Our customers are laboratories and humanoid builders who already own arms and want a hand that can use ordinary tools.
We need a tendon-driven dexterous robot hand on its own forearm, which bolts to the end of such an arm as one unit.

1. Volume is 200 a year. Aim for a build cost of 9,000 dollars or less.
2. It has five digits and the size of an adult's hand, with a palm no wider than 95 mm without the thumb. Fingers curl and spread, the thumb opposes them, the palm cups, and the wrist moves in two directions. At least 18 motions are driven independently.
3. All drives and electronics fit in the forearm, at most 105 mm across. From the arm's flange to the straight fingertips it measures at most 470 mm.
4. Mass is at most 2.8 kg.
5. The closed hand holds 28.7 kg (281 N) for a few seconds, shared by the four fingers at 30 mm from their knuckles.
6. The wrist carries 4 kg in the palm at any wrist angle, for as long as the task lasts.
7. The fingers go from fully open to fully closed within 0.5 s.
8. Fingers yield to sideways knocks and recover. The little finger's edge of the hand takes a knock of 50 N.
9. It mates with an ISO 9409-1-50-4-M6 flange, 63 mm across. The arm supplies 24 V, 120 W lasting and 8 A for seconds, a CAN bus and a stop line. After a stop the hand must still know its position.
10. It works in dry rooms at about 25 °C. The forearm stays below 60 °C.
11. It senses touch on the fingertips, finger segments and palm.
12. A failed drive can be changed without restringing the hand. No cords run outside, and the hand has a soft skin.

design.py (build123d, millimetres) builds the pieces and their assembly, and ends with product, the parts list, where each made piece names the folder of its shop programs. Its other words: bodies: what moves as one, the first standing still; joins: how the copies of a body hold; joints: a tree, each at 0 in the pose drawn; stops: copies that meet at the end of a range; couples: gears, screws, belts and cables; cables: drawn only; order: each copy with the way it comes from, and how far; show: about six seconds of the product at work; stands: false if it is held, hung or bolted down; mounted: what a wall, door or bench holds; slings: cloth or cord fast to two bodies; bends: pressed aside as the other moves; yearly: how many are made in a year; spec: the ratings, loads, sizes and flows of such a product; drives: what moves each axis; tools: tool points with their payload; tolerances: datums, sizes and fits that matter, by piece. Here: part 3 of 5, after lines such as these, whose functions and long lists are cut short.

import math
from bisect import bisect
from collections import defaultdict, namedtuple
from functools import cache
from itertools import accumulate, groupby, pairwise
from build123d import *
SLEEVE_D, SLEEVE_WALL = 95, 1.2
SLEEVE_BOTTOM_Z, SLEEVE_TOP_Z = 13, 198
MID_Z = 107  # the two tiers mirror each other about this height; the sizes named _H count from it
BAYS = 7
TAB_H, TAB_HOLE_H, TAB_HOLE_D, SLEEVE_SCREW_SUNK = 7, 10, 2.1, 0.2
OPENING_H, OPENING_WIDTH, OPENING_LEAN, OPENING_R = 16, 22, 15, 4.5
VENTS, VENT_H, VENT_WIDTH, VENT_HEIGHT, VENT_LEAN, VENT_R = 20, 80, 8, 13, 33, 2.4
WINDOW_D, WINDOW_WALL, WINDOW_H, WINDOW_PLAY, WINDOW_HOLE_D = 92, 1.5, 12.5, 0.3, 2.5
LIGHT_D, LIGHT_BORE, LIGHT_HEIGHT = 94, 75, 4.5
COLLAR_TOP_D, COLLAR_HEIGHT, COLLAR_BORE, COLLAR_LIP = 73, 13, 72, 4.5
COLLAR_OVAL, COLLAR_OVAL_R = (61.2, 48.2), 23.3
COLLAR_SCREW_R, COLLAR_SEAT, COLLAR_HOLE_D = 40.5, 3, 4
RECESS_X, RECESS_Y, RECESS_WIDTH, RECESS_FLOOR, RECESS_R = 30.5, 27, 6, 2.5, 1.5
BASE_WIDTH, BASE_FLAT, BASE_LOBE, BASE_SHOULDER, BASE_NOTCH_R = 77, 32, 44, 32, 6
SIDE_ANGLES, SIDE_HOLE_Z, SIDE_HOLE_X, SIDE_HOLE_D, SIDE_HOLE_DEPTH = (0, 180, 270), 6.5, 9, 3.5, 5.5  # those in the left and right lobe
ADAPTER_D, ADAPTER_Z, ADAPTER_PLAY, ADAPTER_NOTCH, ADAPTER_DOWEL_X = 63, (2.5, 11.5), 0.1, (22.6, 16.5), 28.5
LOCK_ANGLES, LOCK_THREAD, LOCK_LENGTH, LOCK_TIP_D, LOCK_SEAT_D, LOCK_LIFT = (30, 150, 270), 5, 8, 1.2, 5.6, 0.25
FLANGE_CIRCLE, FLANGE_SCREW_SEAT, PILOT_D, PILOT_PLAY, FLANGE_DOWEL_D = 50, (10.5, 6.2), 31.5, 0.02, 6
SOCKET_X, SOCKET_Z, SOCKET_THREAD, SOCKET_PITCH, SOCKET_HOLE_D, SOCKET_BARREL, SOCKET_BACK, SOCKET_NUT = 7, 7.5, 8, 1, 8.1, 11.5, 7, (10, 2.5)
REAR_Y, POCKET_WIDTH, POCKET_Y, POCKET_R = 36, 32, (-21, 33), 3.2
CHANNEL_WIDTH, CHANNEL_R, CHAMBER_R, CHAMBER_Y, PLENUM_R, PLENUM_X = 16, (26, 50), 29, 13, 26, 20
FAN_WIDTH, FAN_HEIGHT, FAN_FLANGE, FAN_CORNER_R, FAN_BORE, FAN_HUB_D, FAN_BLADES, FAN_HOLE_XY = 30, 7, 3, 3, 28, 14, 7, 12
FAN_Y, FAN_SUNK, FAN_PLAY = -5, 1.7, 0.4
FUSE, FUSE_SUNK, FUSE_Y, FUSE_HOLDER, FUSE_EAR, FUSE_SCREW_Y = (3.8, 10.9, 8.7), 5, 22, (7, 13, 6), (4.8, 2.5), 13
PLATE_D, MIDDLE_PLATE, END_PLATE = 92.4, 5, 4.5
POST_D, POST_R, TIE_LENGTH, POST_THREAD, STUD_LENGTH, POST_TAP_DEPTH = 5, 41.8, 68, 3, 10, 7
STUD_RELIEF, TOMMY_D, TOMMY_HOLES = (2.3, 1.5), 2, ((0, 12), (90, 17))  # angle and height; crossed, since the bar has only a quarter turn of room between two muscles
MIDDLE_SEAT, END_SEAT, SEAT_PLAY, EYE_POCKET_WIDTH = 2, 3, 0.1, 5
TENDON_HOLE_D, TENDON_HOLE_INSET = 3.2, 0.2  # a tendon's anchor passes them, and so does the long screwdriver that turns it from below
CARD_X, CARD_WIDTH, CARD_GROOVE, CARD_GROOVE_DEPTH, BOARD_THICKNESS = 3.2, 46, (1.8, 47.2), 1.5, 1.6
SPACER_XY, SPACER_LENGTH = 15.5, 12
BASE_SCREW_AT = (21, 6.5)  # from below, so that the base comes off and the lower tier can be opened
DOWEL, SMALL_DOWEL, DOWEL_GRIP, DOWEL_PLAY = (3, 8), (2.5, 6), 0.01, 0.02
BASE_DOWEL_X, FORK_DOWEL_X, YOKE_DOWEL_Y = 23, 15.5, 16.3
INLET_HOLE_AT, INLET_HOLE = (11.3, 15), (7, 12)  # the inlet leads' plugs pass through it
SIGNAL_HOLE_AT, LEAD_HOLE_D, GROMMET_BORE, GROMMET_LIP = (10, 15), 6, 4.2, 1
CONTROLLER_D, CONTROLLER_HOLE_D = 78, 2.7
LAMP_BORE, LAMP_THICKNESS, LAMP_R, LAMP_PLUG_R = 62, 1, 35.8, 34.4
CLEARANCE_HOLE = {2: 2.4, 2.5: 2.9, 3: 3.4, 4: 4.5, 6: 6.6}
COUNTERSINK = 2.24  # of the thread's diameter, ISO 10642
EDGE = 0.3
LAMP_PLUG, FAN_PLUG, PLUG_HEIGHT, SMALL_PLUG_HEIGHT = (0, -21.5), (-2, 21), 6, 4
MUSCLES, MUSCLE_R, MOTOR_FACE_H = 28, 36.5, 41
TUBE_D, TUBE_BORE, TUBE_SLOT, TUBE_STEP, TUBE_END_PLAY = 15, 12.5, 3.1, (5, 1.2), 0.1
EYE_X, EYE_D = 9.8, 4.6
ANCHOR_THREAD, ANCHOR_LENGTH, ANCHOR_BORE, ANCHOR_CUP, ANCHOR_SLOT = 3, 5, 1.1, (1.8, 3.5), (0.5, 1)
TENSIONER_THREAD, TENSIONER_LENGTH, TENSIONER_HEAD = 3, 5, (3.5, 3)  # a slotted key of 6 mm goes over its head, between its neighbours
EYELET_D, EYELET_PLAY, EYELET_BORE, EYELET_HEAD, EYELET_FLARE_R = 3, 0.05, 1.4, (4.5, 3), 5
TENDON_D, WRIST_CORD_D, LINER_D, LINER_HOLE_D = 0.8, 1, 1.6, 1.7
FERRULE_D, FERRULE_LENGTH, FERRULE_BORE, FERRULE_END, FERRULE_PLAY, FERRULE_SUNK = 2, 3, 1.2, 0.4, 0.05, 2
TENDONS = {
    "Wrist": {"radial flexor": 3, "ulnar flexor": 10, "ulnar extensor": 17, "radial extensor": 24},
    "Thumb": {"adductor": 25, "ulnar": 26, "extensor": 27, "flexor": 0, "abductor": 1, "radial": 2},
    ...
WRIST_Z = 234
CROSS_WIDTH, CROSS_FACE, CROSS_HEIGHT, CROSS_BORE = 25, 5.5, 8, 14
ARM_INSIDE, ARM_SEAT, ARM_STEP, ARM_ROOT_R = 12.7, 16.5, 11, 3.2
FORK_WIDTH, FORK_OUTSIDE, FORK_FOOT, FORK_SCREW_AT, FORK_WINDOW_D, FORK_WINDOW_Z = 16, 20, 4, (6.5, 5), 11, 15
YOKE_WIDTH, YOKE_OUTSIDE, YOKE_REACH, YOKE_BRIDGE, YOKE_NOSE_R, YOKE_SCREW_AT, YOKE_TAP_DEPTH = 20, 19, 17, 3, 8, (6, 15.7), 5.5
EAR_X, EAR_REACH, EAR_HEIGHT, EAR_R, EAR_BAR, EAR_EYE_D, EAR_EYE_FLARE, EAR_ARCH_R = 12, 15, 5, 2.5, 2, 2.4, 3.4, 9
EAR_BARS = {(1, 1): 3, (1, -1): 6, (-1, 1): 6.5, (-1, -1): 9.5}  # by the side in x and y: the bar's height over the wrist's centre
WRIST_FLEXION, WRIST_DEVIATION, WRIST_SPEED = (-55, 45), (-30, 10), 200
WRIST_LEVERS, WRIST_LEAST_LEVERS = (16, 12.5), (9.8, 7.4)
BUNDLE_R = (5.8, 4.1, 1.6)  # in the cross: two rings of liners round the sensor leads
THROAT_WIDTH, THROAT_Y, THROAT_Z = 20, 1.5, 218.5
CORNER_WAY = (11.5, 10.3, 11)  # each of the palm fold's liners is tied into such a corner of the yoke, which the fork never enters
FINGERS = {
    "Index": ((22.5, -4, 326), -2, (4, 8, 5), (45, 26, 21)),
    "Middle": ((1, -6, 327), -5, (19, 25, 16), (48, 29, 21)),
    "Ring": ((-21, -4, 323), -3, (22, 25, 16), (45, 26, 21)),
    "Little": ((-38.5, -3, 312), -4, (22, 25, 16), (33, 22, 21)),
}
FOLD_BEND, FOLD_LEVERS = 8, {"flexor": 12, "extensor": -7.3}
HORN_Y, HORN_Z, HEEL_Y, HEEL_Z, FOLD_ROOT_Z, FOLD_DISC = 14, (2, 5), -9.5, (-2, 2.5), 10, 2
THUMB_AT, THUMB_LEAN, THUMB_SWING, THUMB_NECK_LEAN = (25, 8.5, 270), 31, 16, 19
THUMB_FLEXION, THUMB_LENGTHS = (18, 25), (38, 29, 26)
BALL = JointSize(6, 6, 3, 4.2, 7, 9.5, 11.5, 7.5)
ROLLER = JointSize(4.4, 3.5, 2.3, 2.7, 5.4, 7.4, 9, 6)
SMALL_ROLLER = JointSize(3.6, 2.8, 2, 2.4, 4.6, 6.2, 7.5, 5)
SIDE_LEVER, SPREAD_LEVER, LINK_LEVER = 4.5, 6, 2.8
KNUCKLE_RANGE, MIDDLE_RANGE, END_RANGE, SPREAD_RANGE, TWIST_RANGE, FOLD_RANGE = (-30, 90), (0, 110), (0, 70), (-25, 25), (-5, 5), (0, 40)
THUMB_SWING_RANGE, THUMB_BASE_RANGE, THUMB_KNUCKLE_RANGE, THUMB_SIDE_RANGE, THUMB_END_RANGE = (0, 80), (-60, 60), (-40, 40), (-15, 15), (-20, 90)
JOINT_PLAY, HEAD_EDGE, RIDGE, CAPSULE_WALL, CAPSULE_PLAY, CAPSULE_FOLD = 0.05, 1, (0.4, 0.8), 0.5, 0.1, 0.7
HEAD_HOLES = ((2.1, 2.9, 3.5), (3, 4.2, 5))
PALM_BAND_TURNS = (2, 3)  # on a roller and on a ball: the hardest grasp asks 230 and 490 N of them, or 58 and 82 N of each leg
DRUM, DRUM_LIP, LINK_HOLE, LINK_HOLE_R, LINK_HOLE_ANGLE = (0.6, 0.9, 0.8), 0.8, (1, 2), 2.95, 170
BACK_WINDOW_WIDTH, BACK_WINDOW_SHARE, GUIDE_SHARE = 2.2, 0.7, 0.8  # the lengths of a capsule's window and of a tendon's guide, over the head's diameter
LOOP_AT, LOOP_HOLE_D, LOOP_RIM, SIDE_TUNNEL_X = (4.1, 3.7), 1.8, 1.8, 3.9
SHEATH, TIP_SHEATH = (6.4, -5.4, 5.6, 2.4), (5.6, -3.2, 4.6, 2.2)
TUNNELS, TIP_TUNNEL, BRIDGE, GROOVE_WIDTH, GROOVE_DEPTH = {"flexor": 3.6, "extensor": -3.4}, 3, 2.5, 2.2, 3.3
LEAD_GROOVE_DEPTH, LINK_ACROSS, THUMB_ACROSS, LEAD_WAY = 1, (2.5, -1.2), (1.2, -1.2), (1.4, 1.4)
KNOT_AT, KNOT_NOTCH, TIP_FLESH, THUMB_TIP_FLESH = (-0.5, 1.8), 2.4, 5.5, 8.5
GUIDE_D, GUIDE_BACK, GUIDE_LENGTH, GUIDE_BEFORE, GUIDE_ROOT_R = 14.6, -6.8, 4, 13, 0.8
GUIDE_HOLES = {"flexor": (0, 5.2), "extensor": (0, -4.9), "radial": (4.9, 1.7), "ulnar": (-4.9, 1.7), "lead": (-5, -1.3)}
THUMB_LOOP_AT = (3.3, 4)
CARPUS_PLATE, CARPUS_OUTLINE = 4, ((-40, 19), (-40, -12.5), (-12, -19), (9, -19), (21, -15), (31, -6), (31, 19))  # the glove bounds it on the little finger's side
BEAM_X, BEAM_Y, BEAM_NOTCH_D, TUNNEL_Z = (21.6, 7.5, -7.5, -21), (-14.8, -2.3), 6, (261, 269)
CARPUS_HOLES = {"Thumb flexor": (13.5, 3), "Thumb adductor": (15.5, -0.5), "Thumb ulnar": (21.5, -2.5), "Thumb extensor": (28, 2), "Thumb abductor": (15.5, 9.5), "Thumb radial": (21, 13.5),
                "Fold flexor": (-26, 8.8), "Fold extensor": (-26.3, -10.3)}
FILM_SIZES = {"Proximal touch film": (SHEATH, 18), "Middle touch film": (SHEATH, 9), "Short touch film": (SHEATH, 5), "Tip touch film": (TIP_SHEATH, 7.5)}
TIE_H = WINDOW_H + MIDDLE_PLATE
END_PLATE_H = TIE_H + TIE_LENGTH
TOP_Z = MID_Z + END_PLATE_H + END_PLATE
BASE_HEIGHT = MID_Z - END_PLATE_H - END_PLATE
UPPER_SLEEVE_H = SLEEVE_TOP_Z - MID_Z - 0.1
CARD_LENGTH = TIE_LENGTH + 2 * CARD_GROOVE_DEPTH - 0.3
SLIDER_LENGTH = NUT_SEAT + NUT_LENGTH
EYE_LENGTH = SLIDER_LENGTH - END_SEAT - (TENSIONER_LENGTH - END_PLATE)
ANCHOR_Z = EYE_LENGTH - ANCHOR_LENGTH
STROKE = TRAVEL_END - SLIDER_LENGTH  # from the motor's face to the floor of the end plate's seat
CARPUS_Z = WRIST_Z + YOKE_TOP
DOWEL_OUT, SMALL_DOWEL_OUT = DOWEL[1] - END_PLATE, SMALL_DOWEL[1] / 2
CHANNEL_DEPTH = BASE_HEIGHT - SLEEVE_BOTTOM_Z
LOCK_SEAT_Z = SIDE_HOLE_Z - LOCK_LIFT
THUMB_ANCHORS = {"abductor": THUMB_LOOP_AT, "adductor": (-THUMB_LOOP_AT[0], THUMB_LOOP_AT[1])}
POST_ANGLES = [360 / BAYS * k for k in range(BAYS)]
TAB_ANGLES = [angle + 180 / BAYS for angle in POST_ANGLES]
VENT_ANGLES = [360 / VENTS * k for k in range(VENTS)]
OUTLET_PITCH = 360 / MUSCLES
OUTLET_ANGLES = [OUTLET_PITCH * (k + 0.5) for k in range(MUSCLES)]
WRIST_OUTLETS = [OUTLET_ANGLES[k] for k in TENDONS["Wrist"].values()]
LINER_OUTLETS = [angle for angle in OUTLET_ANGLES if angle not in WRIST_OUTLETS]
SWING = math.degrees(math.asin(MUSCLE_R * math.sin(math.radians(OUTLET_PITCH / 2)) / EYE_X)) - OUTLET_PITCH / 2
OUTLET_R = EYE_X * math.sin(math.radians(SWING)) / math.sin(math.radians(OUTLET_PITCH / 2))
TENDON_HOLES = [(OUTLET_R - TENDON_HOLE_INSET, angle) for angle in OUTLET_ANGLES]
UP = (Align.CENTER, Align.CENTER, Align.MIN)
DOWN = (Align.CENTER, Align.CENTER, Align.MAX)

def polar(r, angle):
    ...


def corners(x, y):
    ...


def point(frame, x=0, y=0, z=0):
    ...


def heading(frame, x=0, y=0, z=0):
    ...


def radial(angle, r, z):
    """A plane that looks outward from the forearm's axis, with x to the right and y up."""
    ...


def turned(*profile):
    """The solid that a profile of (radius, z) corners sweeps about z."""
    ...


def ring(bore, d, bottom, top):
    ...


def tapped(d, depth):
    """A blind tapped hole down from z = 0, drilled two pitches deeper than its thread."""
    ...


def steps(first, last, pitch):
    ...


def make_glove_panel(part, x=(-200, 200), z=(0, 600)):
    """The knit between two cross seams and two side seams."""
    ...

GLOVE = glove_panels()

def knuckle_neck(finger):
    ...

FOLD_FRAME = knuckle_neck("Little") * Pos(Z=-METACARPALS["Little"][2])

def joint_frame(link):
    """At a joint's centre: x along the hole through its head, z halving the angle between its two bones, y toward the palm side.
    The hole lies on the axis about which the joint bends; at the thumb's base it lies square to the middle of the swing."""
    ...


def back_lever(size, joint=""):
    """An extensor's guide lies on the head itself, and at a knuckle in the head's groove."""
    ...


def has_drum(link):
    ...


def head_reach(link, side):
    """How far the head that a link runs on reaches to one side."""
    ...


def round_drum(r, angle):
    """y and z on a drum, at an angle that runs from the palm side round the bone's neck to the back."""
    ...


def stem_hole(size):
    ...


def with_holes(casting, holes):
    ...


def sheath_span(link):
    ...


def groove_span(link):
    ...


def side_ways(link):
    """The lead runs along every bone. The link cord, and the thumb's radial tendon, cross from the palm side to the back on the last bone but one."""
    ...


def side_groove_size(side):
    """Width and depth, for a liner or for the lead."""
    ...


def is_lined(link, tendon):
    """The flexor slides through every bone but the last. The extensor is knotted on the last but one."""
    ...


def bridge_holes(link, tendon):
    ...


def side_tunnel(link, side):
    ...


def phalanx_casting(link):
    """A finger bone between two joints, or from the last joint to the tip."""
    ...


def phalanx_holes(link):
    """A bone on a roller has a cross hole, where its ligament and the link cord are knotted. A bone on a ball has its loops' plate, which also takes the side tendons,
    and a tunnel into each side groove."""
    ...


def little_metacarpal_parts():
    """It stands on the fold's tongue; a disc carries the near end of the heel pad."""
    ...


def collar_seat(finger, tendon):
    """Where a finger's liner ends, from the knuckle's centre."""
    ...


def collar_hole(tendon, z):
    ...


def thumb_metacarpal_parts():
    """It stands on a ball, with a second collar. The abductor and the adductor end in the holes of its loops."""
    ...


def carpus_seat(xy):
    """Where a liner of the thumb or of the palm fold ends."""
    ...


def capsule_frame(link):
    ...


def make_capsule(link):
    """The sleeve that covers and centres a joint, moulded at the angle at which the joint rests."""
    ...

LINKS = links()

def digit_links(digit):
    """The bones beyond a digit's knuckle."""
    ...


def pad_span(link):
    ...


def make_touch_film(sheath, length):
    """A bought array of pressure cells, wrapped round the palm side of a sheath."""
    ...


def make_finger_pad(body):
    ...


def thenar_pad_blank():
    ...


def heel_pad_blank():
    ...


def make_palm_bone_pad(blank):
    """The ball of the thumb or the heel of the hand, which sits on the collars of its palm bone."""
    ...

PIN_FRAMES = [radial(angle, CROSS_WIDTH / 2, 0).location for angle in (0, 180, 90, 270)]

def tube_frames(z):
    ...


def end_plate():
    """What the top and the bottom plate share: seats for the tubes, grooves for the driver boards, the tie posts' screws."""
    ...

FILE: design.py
def make_top_plate():
    with BuildPart() as plate:
        add(end_plate())
        with BuildSketch(Plane.XY.offset(END_PLATE_H)):
            with Locations(*[polar(OUTLET_R, angle) for angle in LINER_OUTLETS]):
                Circle(TENSIONER_THREAD / 2)
            with Locations(*[polar(OUTLET_R, angle) for angle in WRIST_OUTLETS]):
                Circle((EYELET_D + EYELET_PLAY) / 2)
            with Locations((-FORK_DOWEL_X, 0), (FORK_DOWEL_X, 0)):
                Circle((DOWEL[0] - DOWEL_GRIP) / 2)
            with Locations(*corners(*FORK_SCREW_AT)):
                Circle(3 / 2)
            with PolarLocations(COLLAR_SCREW_R, BAYS, TAB_ANGLES[0]):
                Circle(2 / 2)
            with Locations(*corners(*SIGNAL_HOLE_AT)):
                Circle(LEAD_HOLE_D / 2)
        extrude(amount=END_PLATE, mode=Mode.SUBTRACT)
    return plate.part


def inlet_holes():
    with BuildSketch() as holes:
        with Locations(*[(side * INLET_HOLE_AT[0], -INLET_HOLE_AT[1]) for side in (-1, 1)]):
            SlotOverall(INLET_HOLE[1], INLET_HOLE[0])
    return holes.sketch


def eye_pocket():
    """Beside a tube's seat: room for the slider's eye at the end of its pull."""
    with BuildSketch() as pocket:
        SlotCenterPoint((TUBE_D / 2, 0), (EYE_X, 0), EYE_POCKET_WIDTH)
    return pocket.sketch


def fan_outline(play=0):
    with BuildSketch() as outline:
        RectangleRounded(FAN_WIDTH + play, FAN_WIDTH + play, FAN_CORNER_R + play / 2)
    return outline.sketch


# Under the bottom plate: the fan's two screws, and the fuse holder's
FLOOR_SCREWS = [(FAN_HOLE_XY, FAN_Y + FAN_HOLE_XY), (-FAN_HOLE_XY, FAN_Y - FAN_HOLE_XY), (0, FUSE_SCREW_Y)]


def make_bottom_plate():
    """The wrist cords' anchors are reached through its four holes on the diagonals."""
    outer = END_PLATE_H + END_PLATE
    with BuildPart() as plate:
        add(end_plate())
        extrude([frame * eye_pocket().face() for frame in tube_frames(END_PLATE_H)], amount=END_SEAT, dir=(0, 0, 1), mode=Mode.SUBTRACT)
        extrude(Pos(0, -FAN_Y, outer) * fan_outline(FAN_PLAY), amount=-FAN_SUNK, mode=Mode.SUBTRACT)
        with BuildSketch(Plane.XY.offset(END_PLATE_H)):
            add(inlet_holes())
            with Locations((0, -FAN_Y)):
                Circle(FAN_BORE / 2)
            with Locations(*[(x, -y) for x, y in FLOOR_SCREWS]):
                Circle(2.5 / 2)
            with Locations(*corners(*BASE_SCREW_AT)):
                Circle(4 / 2)
            with Locations((-BASE_DOWEL_X, 0), (BASE_DOWEL_X, 0)):
                Circle((DOWEL[0] - DOWEL_GRIP) / 2)
            with Locations(*[polar(OUTLET_R, angle) for angle in WRIST_OUTLETS]):
                Circle(TENDON_HOLE_D / 2)
        extrude(amount=END_PLATE, mode=Mode.SUBTRACT)
    return plate.part


def make_tie_post():
    """z = 0 on the middle plate."""
    r, thread, relief = POST_D / 2, POST_THREAD / 2, STUD_RELIEF[0] / 2
    with BuildPart() as post:
        add(turned((0, -STUD_LENGTH), (thread - EDGE, -STUD_LENGTH), (thread, EDGE - STUD_LENGTH), (thread, -STUD_RELIEF[1]), (relief, -STUD_RELIEF[1]), (relief, 0), (r, 0),
                   (r, TIE_LENGTH), (0, TIE_LENGTH)))
        add(Pos(Z=TIE_LENGTH) * tapped(POST_THREAD, POST_TAP_DEPTH), mode=Mode.SUBTRACT)
        with Locations(*[radial(angle, 0, z) for angle, z in TOMMY_HOLES]):
            Cylinder(TOMMY_D / 2, 2 * POST_D, mode=Mode.SUBTRACT)
    return post.part


def make_window_post():
    with BuildPart() as post:
        Cylinder(POST_D / 2, 2 * WINDOW_H)
        with Locations(Pos(Z=WINDOW_H), Rot(X=180) * Pos(Z=WINDOW_H)):
            add(tapped(POST_THREAD, POST_TAP_DEPTH), mode=Mode.SUBTRACT)
    return post.part


def make_window():
    with BuildPart() as window:
        add(ring(WINDOW_D - 2 * WINDOW_WALL, WINDOW_D, -WINDOW_H, WINDOW_H - WINDOW_PLAY))
        with Locations(*[radial(angle, WINDOW_D / 2, z) for angle in TAB_ANGLES for z in (-TAB_HOLE_H, TAB_HOLE_H)]):
            Cylinder(WINDOW_HOLE_D / 2, 4 * WINDOW_WALL, mode=Mode.SUBTRACT)
    return window.part


def opening_outline():
    """The gap between two tabs, seen from outside."""
    lean = (OPENING_H - TAB_H) / 2 * math.tan(math.radians(OPENING_LEAN))
    top, bottom = OPENING_WIDTH / 2 - lean, OPENING_WIDTH / 2 + lean
    half = [(top, OPENING_H), (bottom, TAB_H), (bottom + 1.6 * OPENING_R, TAB_H), (bottom + 1.6 * OPENING_R, 0)]
    with BuildSketch() as outline:
        Polygon(*[(-x, y) for x, y in half], *half[::-1], align=None)
        fillet([v for v in outline.vertices() if abs(v.X) < bottom + 0.1], OPENING_R)
    return outline.sketch


def vent_outline():
    lean = VENT_HEIGHT / 2 * math.tan(math.radians(VENT_LEAN))
    with BuildSketch() as outline:
        Polygon(*[(x * VENT_WIDTH / 2 + y * lean, y * VENT_HEIGHT / 2) for x, y in ((-1, -1), (1, -1), (1, 1), (-1, 1))], align=None)
        fillet(outline.vertices(), VENT_R)
    return outline.sketch


def make_sleeve(end, vented):
    r = SLEEVE_D / 2
    with BuildPart() as sleeve:
        add(ring(SLEEVE_D - 2 * SLEEVE_WALL, SLEEVE_D, TAB_H, end))
        with BuildSketch(*[radial(angle, r + 1, 0) for angle in POST_ANGLES]):
            add(opening_outline())
        extrude(amount=-8, mode=Mode.SUBTRACT)
        if vented:
            with BuildSketch(*[radial(angle, r + 1, VENT_H) for angle in VENT_ANGLES]):
                add(vent_outline())
            extrude(amount=-4, mode=Mode.SUBTRACT)
        with Locations(*[radial(angle, r, TAB_HOLE_H) for angle in TAB_ANGLES]):
            Cylinder(TAB_HOLE_D / 2, 4 * SLEEVE_WALL, mode=Mode.SUBTRACT)
    return sleeve.part


def make_upper_sleeve():
    return make_sleeve(UPPER_SLEEVE_H, True)


def make_lower_sleeve():
    return make_sleeve(MID_Z - SLEEVE_BOTTOM_Z, False)


def collar_screw_ring(bore, d, height):
    with BuildPart() as part:
        with BuildSketch():
            Circle(d / 2)
            Circle(bore / 2, mode=Mode.SUBTRACT)
            with PolarLocations(COLLAR_SCREW_R, BAYS, TAB_ANGLES[0]):
                Circle(CLEARANCE_HOLE[2] / 2, mode=Mode.SUBTRACT)
        extrude(amount=height)
    return part.part


def make_light_ring():
    return collar_screw_ring(LIGHT_BORE, LIGHT_D, LIGHT_HEIGHT)


def cuff_outline():
    """An oval of four arcs round the glove's cuff."""
    a, b, r = COLLAR_OVAL[0] / 2, COLLAR_OVAL[1] / 2, COLLAR_OVAL_R
    flank = ((a - r) ** 2 + b * b - r * r) / (2 * (b - r))
    x, y = (a - r) * flank / (flank - r), (flank - b) * r / (flank - r)
    with BuildSketch() as outline:
        with BuildLine():
            for side in (1, -1):
                ThreePointArc((side * x, -side * y), (side * a, 0), (side * x, side * y))
                ThreePointArc((side * x, side * y), (0, side * b), (-side * x, side * y))
        make_face()
    return outline.sketch


def recess_outlines():
    with BuildSketch() as outlines:
        with Locations(*corners(RECESS_X + 10, RECESS_Y)):
            RectangleRounded(20, RECESS_WIDTH, RECESS_R)
    return outlines.sketch


def make_collar():
    hollow = COLLAR_HEIGHT - COLLAR_LIP
    with BuildPart() as collar:
        add(turned((COLLAR_BORE / 2, 0), (LIGHT_D / 2, 0), (LIGHT_D / 2, EDGE), (COLLAR_TOP_D / 2, COLLAR_HEIGHT), (0, COLLAR_HEIGHT), (0, hollow), (COLLAR_BORE / 2, hollow)))
        extrude(cuff_outline(), amount=COLLAR_HEIGHT, dir=(0, 0, 1), mode=Mode.SUBTRACT)
        extrude(Pos(Z=RECESS_FLOOR) * recess_outlines(), amount=COLLAR_HEIGHT, mode=Mode.SUBTRACT)
        with Locations(*[(*polar(COLLAR_SCREW_R, angle), COLLAR_HEIGHT) for angle in TAB_ANGLES]):
            CounterBoreHole(CLEARANCE_HOLE[2] / 2, COLLAR_HOLE_D / 2, COLLAR_HEIGHT - COLLAR_SEAT)
    return collar.part


def base_outline():
    lobe = [(BASE_LOBE / 2, -BASE_LOBE / 2), (BASE_SHOULDER, -BASE_LOBE / 2), (BASE_WIDTH / 2, -BASE_FLAT / 2), (BASE_WIDTH / 2, BASE_FLAT / 2), (BASE_SHOULDER, BASE_LOBE / 2)]
    with BuildSketch() as outline:
        Polygon(*[Vector(corner).rotate(Axis.Z, angle) for angle in (0, 90, 180, 270) for corner in lobe], align=None)
        fillet(outline.vertices().sort_by_distance((0, 0, 0))[:4], BASE_NOTCH_R)
        split(bisect_by=Plane.XZ.offset(-REAR_Y))
    return outline.sketch


SOCKET_FRAMES = [radial(90, POCKET_Y[1], SOCKET_Z).location * Pos(X=x) for x in (-SOCKET_X, SOCKET_X)]
FLANGE_SCREWS = [polar(FLANGE_CIRCLE / 2, 45 + 90 * k) for k in range(4)]


def pocket_outline():
    with BuildSketch() as outline:
        with Locations((0, sum(POCKET_Y) / 2)):
            RectangleRounded(POCKET_WIDTH, POCKET_Y[1] - POCKET_Y[0], POCKET_R)
    return outline.sketch


def chambers():
    """The air falls through them, in front of the fan and behind it."""
    with BuildSketch() as outlines:
        Circle(CHAMBER_R)
        Rectangle(BASE_WIDTH, 2 * CHAMBER_Y, mode=Mode.SUBTRACT)
        fillet([v for v in outlines.vertices() if abs(v.Y) > 1], POCKET_R)
    return outlines.sketch


def channel():
    with BuildSketch() as outline:
        SlotCenterPoint(polar(sum(CHANNEL_R) / 2, 45), polar(CHANNEL_R[1], 45), CHANNEL_WIDTH)
    return outline.sketch


LOCK_FRAMES = [radial(angle, ADAPTER_D / 2, SIDE_HOLE_Z).location for angle in LOCK_ANGLES]


def make_base():
    """The arm's flange, 63 across, enters its recess under the adapter."""
    with BuildPart() as base:
        extrude(base_outline(), amount=BASE_HEIGHT)
        Cylinder((ADAPTER_D + ADAPTER_PLAY) / 2, ADAPTER_Z[1], align=UP, mode=Mode.SUBTRACT)
        extrude(pocket_outline(), amount=BASE_HEIGHT, mode=Mode.SUBTRACT)
        extrude(chambers(), amount=BASE_HEIGHT, dir=(0, 0, 1), mode=Mode.SUBTRACT)
        with BuildSketch(Plane.XY.offset(BASE_HEIGHT)):
            with PolarLocations(0, 4):
                add(channel())
        extrude(amount=-CHANNEL_DEPTH, mode=Mode.SUBTRACT)
        with Locations(*[Pos(x, y, ADAPTER_Z[1]) * Rot(X=180) for x, y in corners(*BASE_SCREW_AT)]):
            CounterSinkHole(CLEARANCE_HOLE[4] / 2, COUNTERSINK * 4 / 2, counter_sink_angle=90)
        with Locations((-BASE_DOWEL_X, 0, BASE_HEIGHT), (BASE_DOWEL_X, 0, BASE_HEIGHT)):
            Hole((DOWEL[0] + DOWEL_PLAY) / 2)
        with Locations((ADAPTER_DOWEL_X, 0, BASE_HEIGHT)):
            Hole((DOWEL[0] + ADAPTER_PLAY) / 2)
        with Locations(*LOCK_FRAMES):
            Cylinder(LOCK_THREAD / 2, 2 * (BASE_WIDTH - ADAPTER_D), mode=Mode.SUBTRACT)
        with Locations(*[radial(angle, BASE_WIDTH / 2, SIDE_HOLE_Z) for angle in SIDE_ANGLES]), Locations((-SIDE_HOLE_X, 0), (SIDE_HOLE_X, 0)):  # for the pins of a side clamp
            Cylinder(SIDE_HOLE_D / 2, SIDE_HOLE_DEPTH, align=DOWN, mode=Mode.SUBTRACT)
        with Locations(*SOCKET_FRAMES):
            Cylinder(SOCKET_HOLE_D / 2, REAR_Y - POCKET_Y[1], align=UP, mode=Mode.SUBTRACT)
    return base.part


def adapter_notch():
    """Room for the sockets and their leads."""
    with BuildSketch() as notch:
        with Locations((0, ADAPTER_NOTCH[1])):
            RectangleRounded(ADAPTER_NOTCH[0], ADAPTER_D / 3, POCKET_R, align=(Align.CENTER, Align.MIN))
    return notch.sketch


def plenum_outline():
    """The room under the fan. It leaves a rim for the base to be drawn onto."""
    with BuildSketch() as outline:
        Circle(PLENUM_R)
        Rectangle(2 * PLENUM_X, ADAPTER_D, mode=Mode.INTERSECT)
    return outline.sketch


def make_arm_adapter():
    (bottom, top), r, pilot = ADAPTER_Z, ADAPTER_D / 2, (PILOT_D - PILOT_PLAY) / 2
    with BuildPart() as adapter:
        add(turned((0, 0), (pilot - EDGE, 0), (pilot, EDGE), (pilot, bottom), (r, bottom), (r, top - EDGE), (r - EDGE, top), (0, top)))
        extrude(adapter_notch(), amount=top, mode=Mode.SUBTRACT)
        extrude(Pos(Z=top) * plenum_outline(), amount=-FLANGE_SCREW_SEAT[1], mode=Mode.SUBTRACT)
        with Locations(*[(*xy, top) for xy in FLANGE_SCREWS]):
            CounterBoreHole(CLEARANCE_HOLE[6] / 2, FLANGE_SCREW_SEAT[0] / 2, FLANGE_SCREW_SEAT[1])
        with Locations((-FLANGE_CIRCLE / 2, 0, top)):
            Hole(FLANGE_DOWEL_D / 2)
        with Locations((ADAPTER_DOWEL_X, 0, top)):
            Hole((DOWEL[0] - DOWEL_GRIP) / 2)
        with Locations(*[radial(angle, r, LOCK_SEAT_Z) for angle in LOCK_ANGLES]):
            Cone(0, LOCK_SEAT_D / 2, LOCK_SEAT_D / 2, align=DOWN, mode=Mode.SUBTRACT)
    return adapter.part


# ================================================================ Boards
def make_controller_board():
    with BuildPart() as board:
        with BuildSketch():
            Circle(CONTROLLER_D / 2)
            with Locations(*[polar(*hole) for hole in TENDON_HOLES]):
                Circle(TENDON_HOLE_D / 2, mode=Mode.SUBTRACT)
            with Locations(*corners(SPACER_XY, SPACER_XY)):
                Circle(CONTROLLER_HOLE_D / 2, mode=Mode.SUBTRACT)
        extrude(amount=BOARD_THICKNESS)
    return board.part


def make_driver_board():
    with BuildPart() as board:
        Box(CARD_WIDTH, CARD_LENGTH, BOARD_THICKNESS, align=UP)
    return board.part


def make_lamp_board():
    return collar_screw_ring(LAMP_BORE, PLATE_D, LAMP_THICKNESS)


# ================================================================ Standard parts
def with_hex_socket(screw, flats, top, depth):
    with BuildPart() as part:
        add(screw)
        with BuildSketch(Plane.XY.offset(top)):
            RegularPolygon(flats / 2, 6, major_radius=False)
        extrude(amount=-depth, mode=Mode.SUBTRACT)
    return part.part


def make_cap_screw(d, length):
    r, flats = {2: (1.9, 1.5), 2.5: (2.25, 2), 3: (2.75, 2.5), 4: (3.5, 3)}[d]
    return with_hex_socket(turned((0, -length), (d / 2, -length), (d / 2, 0), (r, 0), (r, d), (0, d)), flats, d, 0.55 * d)


def make_countersunk_screw(d, length):
    r = COUNTERSINK * d / 2
    return with_hex_socket(turned((0, -length), (d / 2, -length), (d / 2, d / 2 - r), (r, 0), (0, 0)), 2 * d / 3, 0, 0.44 * d)


def make_sleeve_screw():
    return with_hex_socket(ring(0, 2, -6, 0), 0.9, 0, 2.3)


def make_lock_screw():
    """With a cone point of 90 degrees; z = 0 at the cone's apex."""
    r, tip = LOCK_THREAD / 2, LOCK_TIP_D / 2
    return with_hex_socket(turned((0, tip), (tip, tip), (r, r), (r, tip + LOCK_LENGTH), (0, tip + LOCK_LENGTH)), r, tip + LOCK_LENGTH, 3)


def make_fan():
    """z = 0 on its outlet face; the rotor is drawn at rest, in one with the frame"""
    with BuildPart() as fan:
        extrude(fan_outline(), amount=-FAN_FLANGE)
        Cylinder(FAN_BORE / 2 + 0.6, FAN_HEIGHT, align=DOWN)
        Hole(FAN_BORE / 2)
        with Locations(*corners(FAN_HOLE_XY, FAN_HOLE_XY)):
            Hole(CLEARANCE_HOLE[2.5] / 2)
        Cylinder(FAN_HUB_D / 2, FAN_HEIGHT - 0.5, align=DOWN)
        with PolarLocations(0, 2, angular_range=180):
            Box(FAN_BORE + 0.6, 1.2, 1, align=DOWN)
        with Locations((0, 0, -FAN_HEIGHT / 2 - 0.5)), PolarLocations((FAN_BORE + FAN_HUB_D) / 4 - 1, FAN_BLADES):
            Box((FAN_BORE - FAN_HUB_D) / 2 + 0.6, 5.5, 0.5, rotation=(40, 0, 0))
    return fan.part


def make_fuse_holder():
    """z = 0 on the bottom plate, which it hangs from; x = y = 0 in the fuse's middle."""
    ear = FUSE_SCREW_Y - FUSE_Y
    with BuildPart() as holder:
        Box(*FUSE_HOLDER, align=DOWN)
        with BuildSketch():
            SlotCenterPoint((0, ear / 2), (0, ear), FUSE_EAR[0])
            with Locations((0, ear)):
                Circle(CLEARANCE_HOLE[2.5] / 2, mode=Mode.SUBTRACT)
        extrude(amount=-FUSE_EAR[1])
        with Locations((0, 0, FUSE_SUNK - FUSE_HOLDER[2])):
            Box(*FUSE, align=DOWN, mode=Mode.SUBTRACT)
    return holder.part


def make_fuse():
    with BuildPart() as fuse:
        Box(*FUSE, align=DOWN)
        chamfer(fuse.faces().sort_by(Axis.Z)[0].edges(), EDGE)
    return fuse.part


def make_dowel(d, length):
    r, edge = d / 2, d / 10
    return turned((0, 0), (r - edge, 0), (r, edge), (r, length - edge), (r - edge, length), (0, length))


def make_grommet(width, length):
    """For a round or an oblong hole; z = 0 on one face of its plate."""
    with BuildPart() as grommet:
        for grow, start, height in ((GROMMET_LIP, -GROMMET_LIP, GROMMET_LIP), (0, 0, END_PLATE), (GROMMET_LIP, END_PLATE, GROMMET_LIP)):
            with BuildSketch(Plane.XY.offset(start)):
                if length > width:
                    SlotOverall(length + 2 * grow, width + 2 * grow)
                else:
                    Circle(width / 2 + grow)
            extrude(amount=height)
        Hole(GROMMET_BORE / 2)
    return grommet.part


def make_spacer():
    with BuildPart() as spacer:
        with BuildSketch():
            RegularPolygon(2, 6, major_radius=False)
        extrude(amount=SPACER_LENGTH)
        Cylinder(2.5 / 2, 5, align=DOWN)
        with Locations((0, 0, SPACER_LENGTH)):
            Hole(2.5 / 2, 7)
    return spacer.part


def make_socket(poles):
    """An M8 circular connector, IEC 61076-2-104, put in from behind with its lead on; z = 0 on the panel's inner face. A plug of four poles doesn't enter five."""
    r, well = SOCKET_THREAD / 2, SOCKET_BARREL - 6
    with BuildPart() as socket:
        add(turned((0, -SOCKET_BACK), (r, -SOCKET_BACK), (r, SOCKET_BARREL), (r - 1, SOCKET_BARREL), (r - 1, well), (0, well)))
        with BuildSketch():
            RegularPolygon(SOCKET_NUT[0] / 2, 6, major_radius=False, rotation=30)
        extrude(amount=-2)
        with Locations((0, 0, well)), PolarLocations(1.7, poles):
            Cylinder(0.5, 4, align=UP)
    return socket.part


def make_socket_nut():
    with BuildPart() as nut:
        with BuildSketch():
            RegularPolygon(SOCKET_NUT[0] / 2, 6, major_radius=False, rotation=30)
            Circle(SOCKET_THREAD / 2, mode=Mode.SUBTRACT)
        extrude(amount=SOCKET_NUT[1])
    return nut.part


# ================================================================ Where the copies stand
TIERS = [Pos(Z=MID_Z), Pos(Z=MID_Z) * Rot(X=180)]
WRIST = Pos(Z=WRIST_Z)
END_RATIO = LINK_LEVER / back_lever(SMALL_ROLLER)
CARD_FRAMES = [tier * Rot(Z=side) * radial(0, CARD_X - BOARD_THICKNESS / 2, TIE_H + TIE_LENGTH / 2).location for tier in TIERS for side in (0, 180)]
INLET_PLACES = [Pos(side * INLET_HOLE_AT[0], INLET_HOLE_AT[1], BASE_HEIGHT) for side in (-1, 1)]
DOWEL_PLACES = [Pos(side * x, 0, z) for x, z in ((BASE_DOWEL_X, BASE_HEIGHT - DOWEL_OUT), (FORK_DOWEL_X, TOP_Z - END_PLATE)) for side in (-1, 1)]
DOWEL_PLACES.append(Pos(ADAPTER_DOWEL_X, 0, ADAPTER_Z[1] + DOWEL_OUT - DOWEL[1]))
FAN_PLACE, FUSE_PLACE = Pos(0, FAN_Y, BASE_HEIGHT + FAN_SUNK), Pos(0, FUSE_Y, BASE_HEIGHT)
FLOOR_SCREW_PLACES = [Pos(x, y, BASE_HEIGHT - under) * Rot(X=180) for (x, y), under in zip(FLOOR_SCREWS, (FAN_FLANGE - FAN_SUNK, FAN_FLANGE - FAN_SUNK, FUSE_EAR[1]))]


def axes():
    """Every working axis: its range from the straight hand, and its angle in the pose."""
    found = {"wrist flexion": (WRIST_FLEXION, 0), "wrist deviation": (WRIST_DEVIATION, 0), "palm fold": (FOLD_RANGE, FOLD_BEND),
             "thumb base.turn": (THUMB_SWING_RANGE, THUMB_SWING), "thumb base.lean": (THUMB_BASE_RANGE, 0), "thumb knuckle.turn": (THUMB_KNUCKLE_RANGE, THUMB_FLEXION[0]),
             "thumb knuckle.lean": (THUMB_SIDE_RANGE, 0), "thumb end joint": (THUMB_END_RANGE, THUMB_FLEXION[1])}
    for finger, (_, spread, flexion, _) in FINGERS.items():
        f = finger.lower()
        found |= {f"{f} knuckle.turn": (KNUCKLE_RANGE, flexion[0]), f"{f} knuckle.lean": (SPREAD_RANGE, -spread), f"{f} middle joint": (MIDDLE_RANGE, flexion[1]),
                  f"{f} end joint": (END_RANGE, flexion[1] * END_RATIO)}
    return found


AXES = axes()


def travel(axis):
    (low, high), posed = AXES[axis]
    return [low - posed, high - posed]


def levers(digit, tendon):
    """A tendon's mean lever on each axis that it bends, positive where it pulls the axis forward. It works the first. The ball joints' sideways axes, which rest near mid-range, are left out."""
    d, sign, side = digit.lower(), -1 if "extensor" in tendon else 1, 1 if "radial" in tendon else -1
    ball, roller = (size.lever if sign > 0 else -back_lever(size, joint) for size, joint in ((BALL, "knuckle"), (ROLLER, "")))
    if digit == "Wrist":
        both = {"wrist flexion": sign * WRIST_LEVERS[0], "wrist deviation": side * WRIST_LEVERS[1]}
        return both if side == sign else dict(reversed(both.items()))
    if digit == "Fold":
        return {"palm fold": FOLD_LEVERS[tendon]}
    if tendon in ("radial", "ulnar"):
        found = {f"{d} knuckle.turn": SIDE_LEVER} | ({"thumb end joint": -back_lever(ROLLER)} if (digit, tendon) == ("Thumb", "radial") else {})
    elif digit in FINGERS:  # the flexor runs on to the tip; the extensor ends on the middle bone
        found = {f"{d} middle joint": roller + END_RATIO * SMALL_ROLLER.lever * (sign > 0), f"{d} knuckle.turn": ball}
    else:
        found = {"flexor": {"thumb end joint": roller, "thumb knuckle.turn": ball}, "extensor": {"thumb knuckle.turn": ball}}.get(tendon, {})
    if digit == "Thumb":
        found["thumb base.turn"] = BALL.lever * Vector((GUIDE_HOLES | THUMB_ANCHORS)[tendon]).normalized().X
    return found


# n: its own number, from 1, which its copies bear; frame: on its motor's face; slider: under the slider's floor; pulled: how much of its stroke is drawn in, as posed
Muscle = namedtuple("Muscle", "n digit tendon upper angle frame slider pulled")


def muscles():
    found = []
    for outlet, digit, tendon in sorted((outlet, digit, tendon) for digit, tendons in TENDONS.items() for tendon, outlet in tendons.items()):
        upper, angle = outlet % 2 == 1, OUTLET_ANGLES[outlet]
        frame = Pos(Z=MID_Z) * Rot(Z=angle) * Rot(X=0 if upper else 180) * Rot(Z=-OUTLET_PITCH / 2) * Pos(MUSCLE_R, 0, MOTOR_FACE_H) * Rot(Z=180 - SWING)
        pulled = round(STROKE / 2 + sum(lever * math.radians(-sum(travel(axis)) / 2) for axis, lever in levers(digit, tendon).items()), 1)
        slider = frame * (Pos(Z=STROKE - pulled) if upper else Pos(Z=SLIDER_LENGTH + pulled) * Rot(X=180))
        found.append(Muscle(outlet + 1, digit, tendon, upper, angle, frame, slider, pulled))
    return found


DRIVES = muscles()
DIGIT_DRIVES, WRIST_DRIVES = ([m for m in DRIVES if (m.digit == "Wrist") == wrist] for wrist in (False, True))
WRIST_BEARINGS = [WRIST * frame for frame in PIN_FRAMES]

# The bodies that share each kind of piece, in the order of its copies
BONES = {
    "Little metacarpal": ["little metacarpal"], "Thumb metacarpal": ["thumb metacarpal"], "Thumb proximal bone": ["thumb proximal"], "Thumb tip bone": ["thumb distal"],
    "Finger proximal bone": ["index proximal", "ring proximal"], "Long finger proximal bone": ["middle proximal"], "Short finger proximal bone": ["little proximal"],
    "Finger middle bone": ["index middle", "ring middle"], "Long finger middle bone": ["middle middle"], "Short finger middle bone": ["little middle"],
    "Finger tip bone": [f"{finger.lower()} distal" for finger in FINGERS]}
CARTILAGES = {name: [body for body, link in LINKS.items() if link.near is size] for name, size in (("Cup cartilage", BALL), ("Trough cartilage", ROLLER), ("Small trough cartilage", SMALL_ROLLER))}
CAPSULES = {f"{link.joint.capitalize()} capsule": [body] for body, link in LINKS.items() if link.near is BALL} | {
    "Straight middle capsule": ["index middle"], "Middle capsule": ["middle middle", "ring middle", "little middle"], "Thumb end capsule": ["thumb distal"],
    "Straight end capsule": ["index distal"], "End capsule": ["middle distal", "ring distal", "little distal"]}
FILMS = {
    "Proximal touch film": ["index proximal", "middle proximal", "ring proximal"], "Middle touch film": ["index middle", "middle middle", "ring middle"],
    "Short touch film": ["little proximal", "little middle", "thumb proximal"], "Tip touch film": [f"{digit.lower()} distal" for digit in (*FINGERS, "Thumb")]}
PADS = {f"{link.digit}{' finger' * (link.digit in FINGERS)} {body.split()[1].replace('distal', 'tip')} pad": [body] for body, link in LINKS.items() if "metacarpal" not in body}
PADS |= {"Thenar pad": ["thumb metacarpal"], "Heel pad": ["little metacarpal"]}

def bone_parts(name):
    """A bone's casting, the holes that are drilled in it, and the seat of its cartilage or bush."""
    if "metacarpal" in name:
        return little_metacarpal_parts() if name == "Little metacarpal" else thumb_metacarpal_parts()
    link = LINKS[BONES[name][0]]
    return phalanx_casting(link), phalanx_holes(link), stem_hole(link.near)


def make_bone(name):
    casting, holes, seat = bone_parts(name)
    return with_holes(casting, [*holes, seat])


def capsule_link(name):
    return LINKS[CAPSULES[name][0]]


def make_pad(name):
    blanks = {"Thenar pad": thenar_pad_blank, "Heel pad": heel_pad_blank}
    return make_palm_bone_pad(blanks[name]()) if name in blanks else make_finger_pad(PADS[name][0])


def on_bones(bodies, piece):
    return [LINKS[body].frame * piece for body in bodies]


def bones(name):
    return on_bones(BONES[name], make_bone(name))


def pads(name):
    return on_bones(PADS[name], make_pad(name))


def capsules(name):
    capsule = make_capsule(capsule_link(name))
    return [capsule_frame(LINKS[body]) * capsule for body in CAPSULES[name]]


def films(name):
    film = make_touch_film(*FILM_SIZES[name])
    spans = {body: pad_span(LINKS[body]) for body in FILMS[name]}
    return [LINKS[body].frame * Pos(Z=min(start, end - FILM_SIZES[name][1])) * film for body, (start, end) in spans.items()]


def panel(name):
    return make_glove_panel(*GLOVE[name])


def at(places, piece):
    return [place * piece for place in places]


def round_the_axis(r, angles, z=0):
    return [Rot(Z=angle) * Pos(r, 0, z) for angle in angles]


def at_corners(xy, z):
    return [Pos(x, y, z) for x, y in corners(*xy)]


def copy_on(kinds, body):
    """The name of the copy of one of these kinds of piece that a body carries."""
    return next((f"{name}-{bodies.index(body) + 1}" for name, bodies in kinds.items() if body in bodies), None)


def screw_and_nut(m):
    """The copies of a muscle's ball screw and of its nut."""
    kind, drives = ("Fine ball", WRIST_DRIVES) if m.digit == "Wrist" else ("Ball", DIGIT_DRIVES)
    return [f"{kind} {part}-{drives.index(m) + 1}" for part in ("screw", "nut")]


def liner_seat(m):
    """The body and the copy in which a muscle's liner ends, and the floor of its ferrule's socket."""
    if m.digit not in FINGERS:
        return "palm", "Carpus-1", carpus_seat(CARPUS_HOLES[f"{m.digit} {m.tendon}"])
    link = digit_links(m.digit)[0]
    return link.parent, head_copy(link), link.neck * collar_seat(m.digit, m.tendon)


def head_copy(link):
    """The bone on whose head a link runs."""
    if link.parent != "palm":
        return copy_on(BONES, link.parent)
    return f"{link.digit} {'metacarpal' if link.digit in FINGERS else 'stud'}-1"


def numbered(name, count, first=1):
    return [f"{name}-{k}" for k in range(first, first + count)]


# ================================================================ Tendons, ligaments and leads
# All cords are UHMWPE braid. Where one crosses a joint, it slides in a guide of this half length
Crossing = namedtuple("Crossing", "body place way half")
# Where one slides along a bone, it does so in a liner that is bonded there
Lined = namedtuple("Lined", "body place way")


def cable(d, finish, *stops):
    """stops: (body, point), with a direction where it runs through a hole or leaves a plug."""
    points = [Vector(stop[1]) for stop in stops]
    through = []
    for k, (body, _, *way) in enumerate(stops):
        chords = [(b - a).normalized() for a, b in zip(points[max(k - 1, 0):k + 1], points[max(k, 1):k + 2])]
        direction = (Vector(way[0]) if way else sum(chords, Vector())).normalized()
        through.append([body, [round(v, 3) for v in points[k]], [round(v, 4) for v in direction]])
    return {"d": d, "finish": finish, "through": through}


def rising(body, xy, *heights):
    return [(body, (*xy, z), (0, 0, 1)) for z in heights]


def along(body, frame, xy, *lengths):
    return [(body, point(frame, *xy, z), heading(frame, z=1)) for z in lengths]


def over_joint(link, x, y):
    """A guide on the palm side is short enough for the closed joint; one on the back reaches over the capsule's cuffs."""
    return [Crossing(link.parent, point(joint_frame(link), x, y), heading(joint_frame(link), z=1), link.near.ridge if y < 0 else GUIDE_SHARE * link.near.head)]


def cord_with_guides(*stops):
    """A tendon or link cord, and its guide at each joint: a short length of the liner, PTFE in a steel coil, which the joint's band holds.
    With its liners on the bones, the cord slides on nothing but PTFE."""
    found = [cable(TENDON_D, "white cord", *stops)]
    found += [cable(LINER_D, "white plastic", *run) for lined, run in groupby(stops, lambda stop: isinstance(stop, Lined) and stop.body) if lined]
    for before, stop, after in zip(stops, stops[1:], stops[2:]):
        if isinstance(stop, Crossing):
            ends = []
            for side, chord in ((-1, stop.place - Vector(before[1])), (1, Vector(after[1]) - stop.place)):
                bow = (1 - stop.half / chord.length) ** 2
                ends.append((stop.body, stop.place + (chord.normalized() * (1 - bow) + stop.way * bow) * side * stop.half, chord))
            found.append(cable(LINER_D, "white plastic", ends[0], stop, ends[1]))
    return found


def beside(link, side=-1):
    """How far from a joint's centre a cord lies on the side of its capsule, or on the end of its drum."""
    return max(link.near.half + CAPSULE_PLAY + CAPSULE_WALL, head_reach(link, side)) + TENDON_D / 2


def knot(link, side):
    """Along the side of a bone's sheath into its cross hole."""
    half, start = (SHEATH if link.far else TIP_SHEATH)[0] / 2, sheath_span(link)[0]
    return [(link.body, point(link.frame, side * (half + TENDON_D * 0.6), KNOT_AT[0], start + KNOT_AT[1] / 3)),
            (link.body, point(link.frame, side * (half - TENDON_D / 2), KNOT_AT[0], start + KNOT_AT[1]), heading(link.frame, x=-side))]


def hitch(link, x, y):
    """Through a corner hole of the plate or collar on a bone that runs on a ball."""
    start = link.near.cuff + 0.2
    return along(link.body, link.frame, (x, y), start, start + (GUIDE_LENGTH if "metacarpal" in link.body else BRIDGE))


def backward(stops):
    return [(body, place, *[-Vector(v) for v in way]) for body, place, *way in stops[::-1]]


def round_tip_bone(link):
    """Over the back of the last joint, and round the last bone to its cross hole."""
    half, back, r = TIP_SHEATH[0] / 2, TIP_SHEATH[1], TIP_SHEATH[3]
    way = [(link.body, point(link.frame, r - half, back + r, link.near.cuff + k * KNOT_AT[1] / 3) + heading(link.frame, *polar(r + TENDON_D * 0.6, 270 - 45 * k))) for k in range(3)]
    return over_joint(link, 0, -back_lever(link.near)) + way + knot(link, -1)[1:]


def through_hole(body, place, hole, wall, inward):
    """The two faces of a bridge or collar, for a cord that enters by the hole's mouth or leaves by it."""
    frame, _, depth, _ = hole
    stops = [Lined(body, point(place * frame, z=-(depth + side * (wall + EDGE)) / 2), heading(place * frame, z=-1)) for side in (-1, 1)]
    return stops if inward else [Lined(*stop) for stop in backward(stops)]


def in_sheath(link, tendon):
    start, end = sheath_span(link)
    if link.far is None:
        return along(link.body, link.frame, (0, TIP_TUNNEL), start, end - KNOT_NOTCH / 2)
    near, far = (through_hole(link.body, link.frame, hole, BRIDGE, inward) for hole, inward in zip(bridge_holes(link, tendon), (True, False)))
    floor = SHEATH[2] - GROOVE_DEPTH + LINER_HOLE_D / 2 if tendon == "flexor" else SHEATH[1] + GROOVE_DEPTH - LINER_HOLE_D / 2
    between = along(link.body, link.frame, (0, floor), start + 2 * BRIDGE, end - 2 * BRIDGE) if end - start > 4 * BRIDGE else []
    way = near + between + far if end - start > 2 * BRIDGE + GROOVE_WIDTH else [near[0], far[1]]
    return [Lined(*stop) if is_lined(link, tendon) else tuple(stop) for stop in way]


def in_side_groove(link, side):
    """On a bone that runs on a ball, the groove begins with a tunnel through the loops' plate."""
    (width, depth), ys = side_groove_size(side), side_ways(link)[side]
    x = side * (SHEATH[0] / 2 - depth + (LINER_HOLE_D if side > 0 else LEAD_GROOVE_DEPTH) / 2)
    ends = [point(link.frame, x, y, z) for y, z in zip(ys, groove_span(link))]
    first = through_hole(link.body, link.frame, side_tunnel(link, side), BRIDGE, True) if link.near is BALL else []
    way = first + [(link.body, ends[0] + (ends[1] - ends[0]) * share, ends[1] - ends[0]) for share in (0.7 if first else 0.15, 1)]
    return [Lined(*stop) if side > 0 else tuple(stop) for stop in way]


def through_wrist(r, angle):
    """Out of the flat band into the round bundle, and through the cross."""
    angle = (angle + 180) % 360 - 180
    rank = THROAT_WIDTH / 2 * (1 - abs(angle) / 90), THROAT_Y + math.copysign(LINER_D / 2, angle)
    heights = WRIST_Z - CROSS_HEIGHT / 2, WRIST_Z + CROSS_HEIGHT / 2 - 1
    return [("forearm", (*rank, THROAT_Z)), *rising("wrist cross", polar(r, angle), *heights)]


def to_guide(finger, hole):
    """From the carpal tunnel, round a palm bone toward a hole of its collar."""
    body, neck = digit_links(finger)[0].parent, knuckle_neck(finger)
    tunnel = point(neck.inverse(), 0, 4, CARPUS_Z + 25)
    start = math.degrees(math.atan2(tunnel.Y, tunnel.X))
    turn = (math.degrees(math.atan2(hole[1], hole[0])) - start + 180) % 360 - 180
    way = ((13, 0, -31), (7, 0.4, -27), (6.2, 0.8, -23)) if finger == "Little" else ((9, 0.1, -33), (6.2, 0.65, -25))
    return [(body, point(neck, *polar(r, start + share * turn), z)) for r, share, z in way]


def through_carpus(r, angle):
    x, y = polar(r, angle)
    return rising("palm", (x, y), CARPUS_Z - YOKE_BRIDGE, CARPUS_Z + CARPUS_PLATE) + rising("palm", (x, 0.6 * y + 3), TUNNEL_Z[1] + 2)


def liner_way(m):
    """From a tendon's tensioner, through the middle of the wrist, into its ferrule: a PTFE tube in a steel coil, which bears the tendon's pull."""
    k = DIGIT_DRIVES.index(m)
    r, angle = BUNDLE_R[k % 2], 360 / len(DIGIT_DRIVES) * (k + 0.5)
    (x, y), side = polar(1, m.angle), math.copysign(1, polar(1, m.angle)[0])
    way = rising("forearm", polar(OUTLET_R, m.angle), TOP_Z + TENSIONER_HEAD[1])
    if abs(y) < 0.4:  # through a window of the fork
        way += [("forearm", (side * across, 8 * y, TOP_Z + FORK_WINDOW_Z + z), (-side, 0, 0.45)) for across, z in ((FORK_OUTSIDE + 0.5, -3), (ARM_INSIDE - 0.5, 0.5))]
    elif abs(y) < 0.6:  # round the edge of its arm
        way.append(("forearm", (side * ARM_INSIDE, math.copysign(FORK_WIDTH / 2 + LINER_D, y), TOP_Z + 11)))
    else:
        way.append(("forearm", (15 * x, 15 * y, TOP_Z + 11)))
    way += through_wrist(r, angle)
    body, _, seat = liner_seat(m)
    if m.digit in FINGERS:
        way += through_carpus(r, angle) + to_guide(m.digit, GUIDE_HOLES[m.tendon])
    elif m.digit == "Fold":
        way.append(("palm", (-CORNER_WAY[0], math.copysign(CORNER_WAY[1], seat.position.Y), WRIST_Z + CORNER_WAY[2])))
    else:
        way.append(("palm", (YOKE_WIDTH / 2 + 1, 0.6 * seat.position.Y, WRIST_Z + YOKE_REACH - 4)))
    return way + backward(along(body, seat, (0, 0), FERRULE_END, FERRULE_LENGTH))


def wrist_way(m):
    """From its eyelet straight to an ear of the yoke, and round the ear's bar."""
    x, y = (math.copysign(1, v) for v in polar(1, m.angle))
    ear = (YOKE_OUTSIDE - ARM_SEAT) / 2
    bar, outlet = point(WRIST, x * EAR_X, y * (ARM_SEAT + ear), EAR_BARS[x, y]), Vector(*polar(OUTLET_R, m.angle), TOP_Z + EYELET_HEAD[1] / 2)
    way = (bar - outlet).normalized()
    splice, across = bar - way * 2 * EAR_BAR, ear + WRIST_CORD_D / 2
    level = bar - way * EAR_X  # it passes the cross without touching it; this point moves nearly with the cross
    loop = [("palm", bar + (0, y * across, 0), (0, 0, 1)), ("palm", bar + (0, 0, EAR_BAR / 2 + EAR_EYE_D / 3), (0, -y, 0)), ("palm", bar - (0, y * across, 0), (0, 0, -1))]
    return [*rising("forearm", polar(OUTLET_R, m.angle), TOP_Z), ("wrist cross", level, way), ("palm", splice, way), *loop, ("palm", splice, -way)]


def fold_way(tendon):
    """Straight up to the horn, or through the post to the heel, on top of which it is knotted."""
    y, (under, top) = FOLD_LEVERS[tendon], HORN_Z if tendon == "flexor" else HEEL_Z
    leaves = CARPUS_Z + CARPUS_PLATE if tendon == "flexor" else point(FOLD_FRAME, z=under).Z
    return rising("palm", CARPUS_HOLES[f"Fold {tendon}"], leaves) + along("little metacarpal", FOLD_FRAME, (0, y), max(under, 0), top)


def bare_way(m):
    """From the liner's end to the bone, where the tendon ends in a knot."""
    if m.digit == "Fold":
        return fold_way(m.tendon)
    way, links = [], digit_links(m.digit)
    if m.digit in FINGERS:
        hole = liner_seat(m)[2].position + heading(links[0].neck, z=GUIDE_LENGTH - FERRULE_SUNK)
        way.append((links[0].parent, hole, heading(links[0].neck, z=1)))
    else:
        link = LINKS["thumb metacarpal"]
        hole, start = (GUIDE_HOLES | THUMB_ANCHORS)[m.tendon], link.near.cuff + 0.2
        lever = Vector(hole).normalized() * (back_lever(link.near) if m.tendon == "extensor" else link.near.lever)
        way += rising("palm", CARPUS_HOLES[f"Thumb {m.tendon}"], CARPUS_Z + CARPUS_PLATE) + over_joint(link, lever.X, lever.Y)
        if m.tendon in THUMB_ANCHORS:
            return way + along(link.body, link.frame, hole, start, start + GUIDE_LENGTH)
        way += through_hole(link.body, link.frame, collar_hole(m.tendon, start + GUIDE_LENGTH / 2), GUIDE_LENGTH, True)
        way += through_hole(link.body, links[0].neck, collar_hole(m.tendon, -GUIDE_BEFORE - GUIDE_LENGTH / 2), GUIDE_LENGTH, False)
    if m.tendon in ("radial", "ulnar"):
        side = 1 if m.tendon == "radial" else -1
        way += over_joint(links[0], side * SPREAD_LEVER, SIDE_LEVER)
        return way + (in_side_groove(links[0], side) + round_tip_bone(links[1]) if "thumb end joint" in levers(m.digit, m.tendon) else hitch(links[0], side * LOOP_AT[0], LOOP_AT[1]))
    for link in links if m.tendon == "flexor" else links[:-1]:
        way += over_joint(link, 0, link.near.lever if m.tendon == "flexor" else -back_lever(link.near, link.joint)) + in_sheath(link, m.tendon)
    return way


def tendon_cables(m):
    eye = along(f"nut {m.n}", m.slider, (EYE_X, 0), ANCHOR_Z + ANCHOR_CUP[1] - WRIST_CORD_D, EYE_LENGTH) + rising("forearm", polar(OUTLET_R, m.angle), TOP_Z - END_PLATE)
    if m.digit == "Wrist":
        return [cable(WRIST_CORD_D, "white cord", *eye, *wrist_way(m))]
    return [*cord_with_guides(*eye, *liner_way(m), *bare_way(m)), cable(LINER_D, "white plastic", *liner_way(m))]


def link_cord(finger):
    """Runs from the palm side of the middle joint's drum to the back of the end joint: it straightens the tip, and lets it bend only with the middle joint.
    It is knotted in the far cheek of the head, and unwinds from the drum as the joint bends, so that its lever stays the same."""
    _, middle, distal = digit_links(finger)
    body, neck, x = middle.parent, middle.neck, ROLLER.half + DRUM[0] + DRUM[1] / 2
    way = [(body, point(neck, across, *round_drum(LINK_HOLE_R, LINK_HOLE_ANGLE)), heading(neck, x=1)) for across in (-ROLLER.half, ROLLER.half + DRUM[0])]
    way += [(body, point(neck, x, *round_drum(LINK_LEVER, angle)), heading(neck, 0, *round_drum(1, angle - 90))) for angle in steps(FINGERS[finger][2][1], LINK_HOLE_ANGLE, 30)[-2::-1]]
    mouth = Lined(middle.body, point(middle.frame, x, LINK_LEVER, ROLLER.head + CAPSULE_WALL), heading(middle.frame, -0.2, 0, 1))
    return cord_with_guides(*way, mouth, *in_side_groove(middle, 1), *round_tip_bone(distal))


def band(link):
    """A braid through the head and round the guides on the palm side, in two or three turns, and one round those on the back. They keep the tendons from standing off like
    bowstrings. Each is spliced into a ring of the length that gives the mean lever, and is seized to its guides with whipping twine."""
    size, frame, over = link.near, joint_frame(link), LINER_D / 2

    def flank(side, face):
        pole = beside(link, side)
        if size is BALL:
            way = [polar(pole, 15), polar(size.lever + over, 40)] if face > 0 else [polar(pole, 15), polar(pole, 50)]
        elif side > 0 and has_drum(link):
            way = [(pole, HEAD_HOLES[0][2] / 2), (pole - EDGE, LINK_LEVER + DRUM_LIP), (size.half, size.head + HEAD_EDGE)]
        else:
            way = [(pole, HEAD_HOLES[0][2] / 2), (pole - HEAD_EDGE / 2, size.head + HEAD_EDGE / 2)]
        return [(side * x, face * y) for x, y in way]

    found = []
    for face, crown, turns in ((1, size.lever + over, PALM_BAND_TURNS[size is BALL]), (-1, back_lever(size, link.joint) + over, 1)):
        way = []
        for z in ((k - (turns - 1) / 2) * TENDON_D for k in range(turns)):
            way += [(link.parent, point(frame, side * (head_reach(link, side) - HEAD_EDGE / 2), face * TENDON_D / 2, z), heading(frame, x=1)) for side in (-1, 1)]
            way += [(link.parent, point(frame, x, y, z)) for x, y in (*flank(1, face), (0, face * crown), *flank(-1, face)[::-1])]
        found.append(cable(TENDON_D, "white cord", *way, way[0]))
    return found


def ligaments(link):
    """Each runs from the next bone, through the head, and back to that bone. On a roller one braid lies on the axis of bending, and keeps its length.
    On a ball two braids run crosswise, between opposite corners of the bone's plate. As the joint spreads, each slides through the head, and one leg takes what the other gives,
    so both stay taut within 0.25 mm; a twist would lengthen both legs of one of them, on a lever of 4 mm, and so cannot happen."""
    size, frame = link.near, joint_frame(link)

    def leg(side, corner):
        pole = beside(link, side)
        way = [(link.parent, point(frame, side * (head_reach(link, side) - HEAD_EDGE / 2), 0, TENDON_D / 2), heading(frame, side)),
               (link.parent, point(frame, side * pole, corner * TENDON_D / 2, size.head / 3))]
        if size is BALL:
            x, y = THUMB_LOOP_AT if "metacarpal" in link.body else LOOP_AT
            cuff = Vector(side * x, corner * y / 2).normalized() * (size.cup + CAPSULE_PLAY + CAPSULE_WALL + TENDON_D)
            return way + [(link.body, point(link.frame, cuff.X, cuff.Y, size.back))] + hitch(link, side * x, corner * y)
        return way + [(link.body, point(link.frame, side * (pole + beside(link)) / 2, 0, size.head))] + knot(link, side)

    return [cable(TENDON_D, "white cord", *backward(leg(-1, -corner)), *leg(1, corner)) for corner in ((1, -1) if size is BALL else (0,))]


def through_hatch(side, x, y):
    return along("forearm", side, (x, y), WINDOW_H - 1, TIE_H + 1)


def into_card(card, plug):
    """The lead keeps inside the ring of the sliders' eyes."""
    top = BOARD_THICKNESS + PLUG_HEIGHT
    return [("forearm", point(card, plug[0] * 0.7, plug[1] - 2, top + 5)), ("forearm", point(card, *plug, top), heading(card, z=-1))]
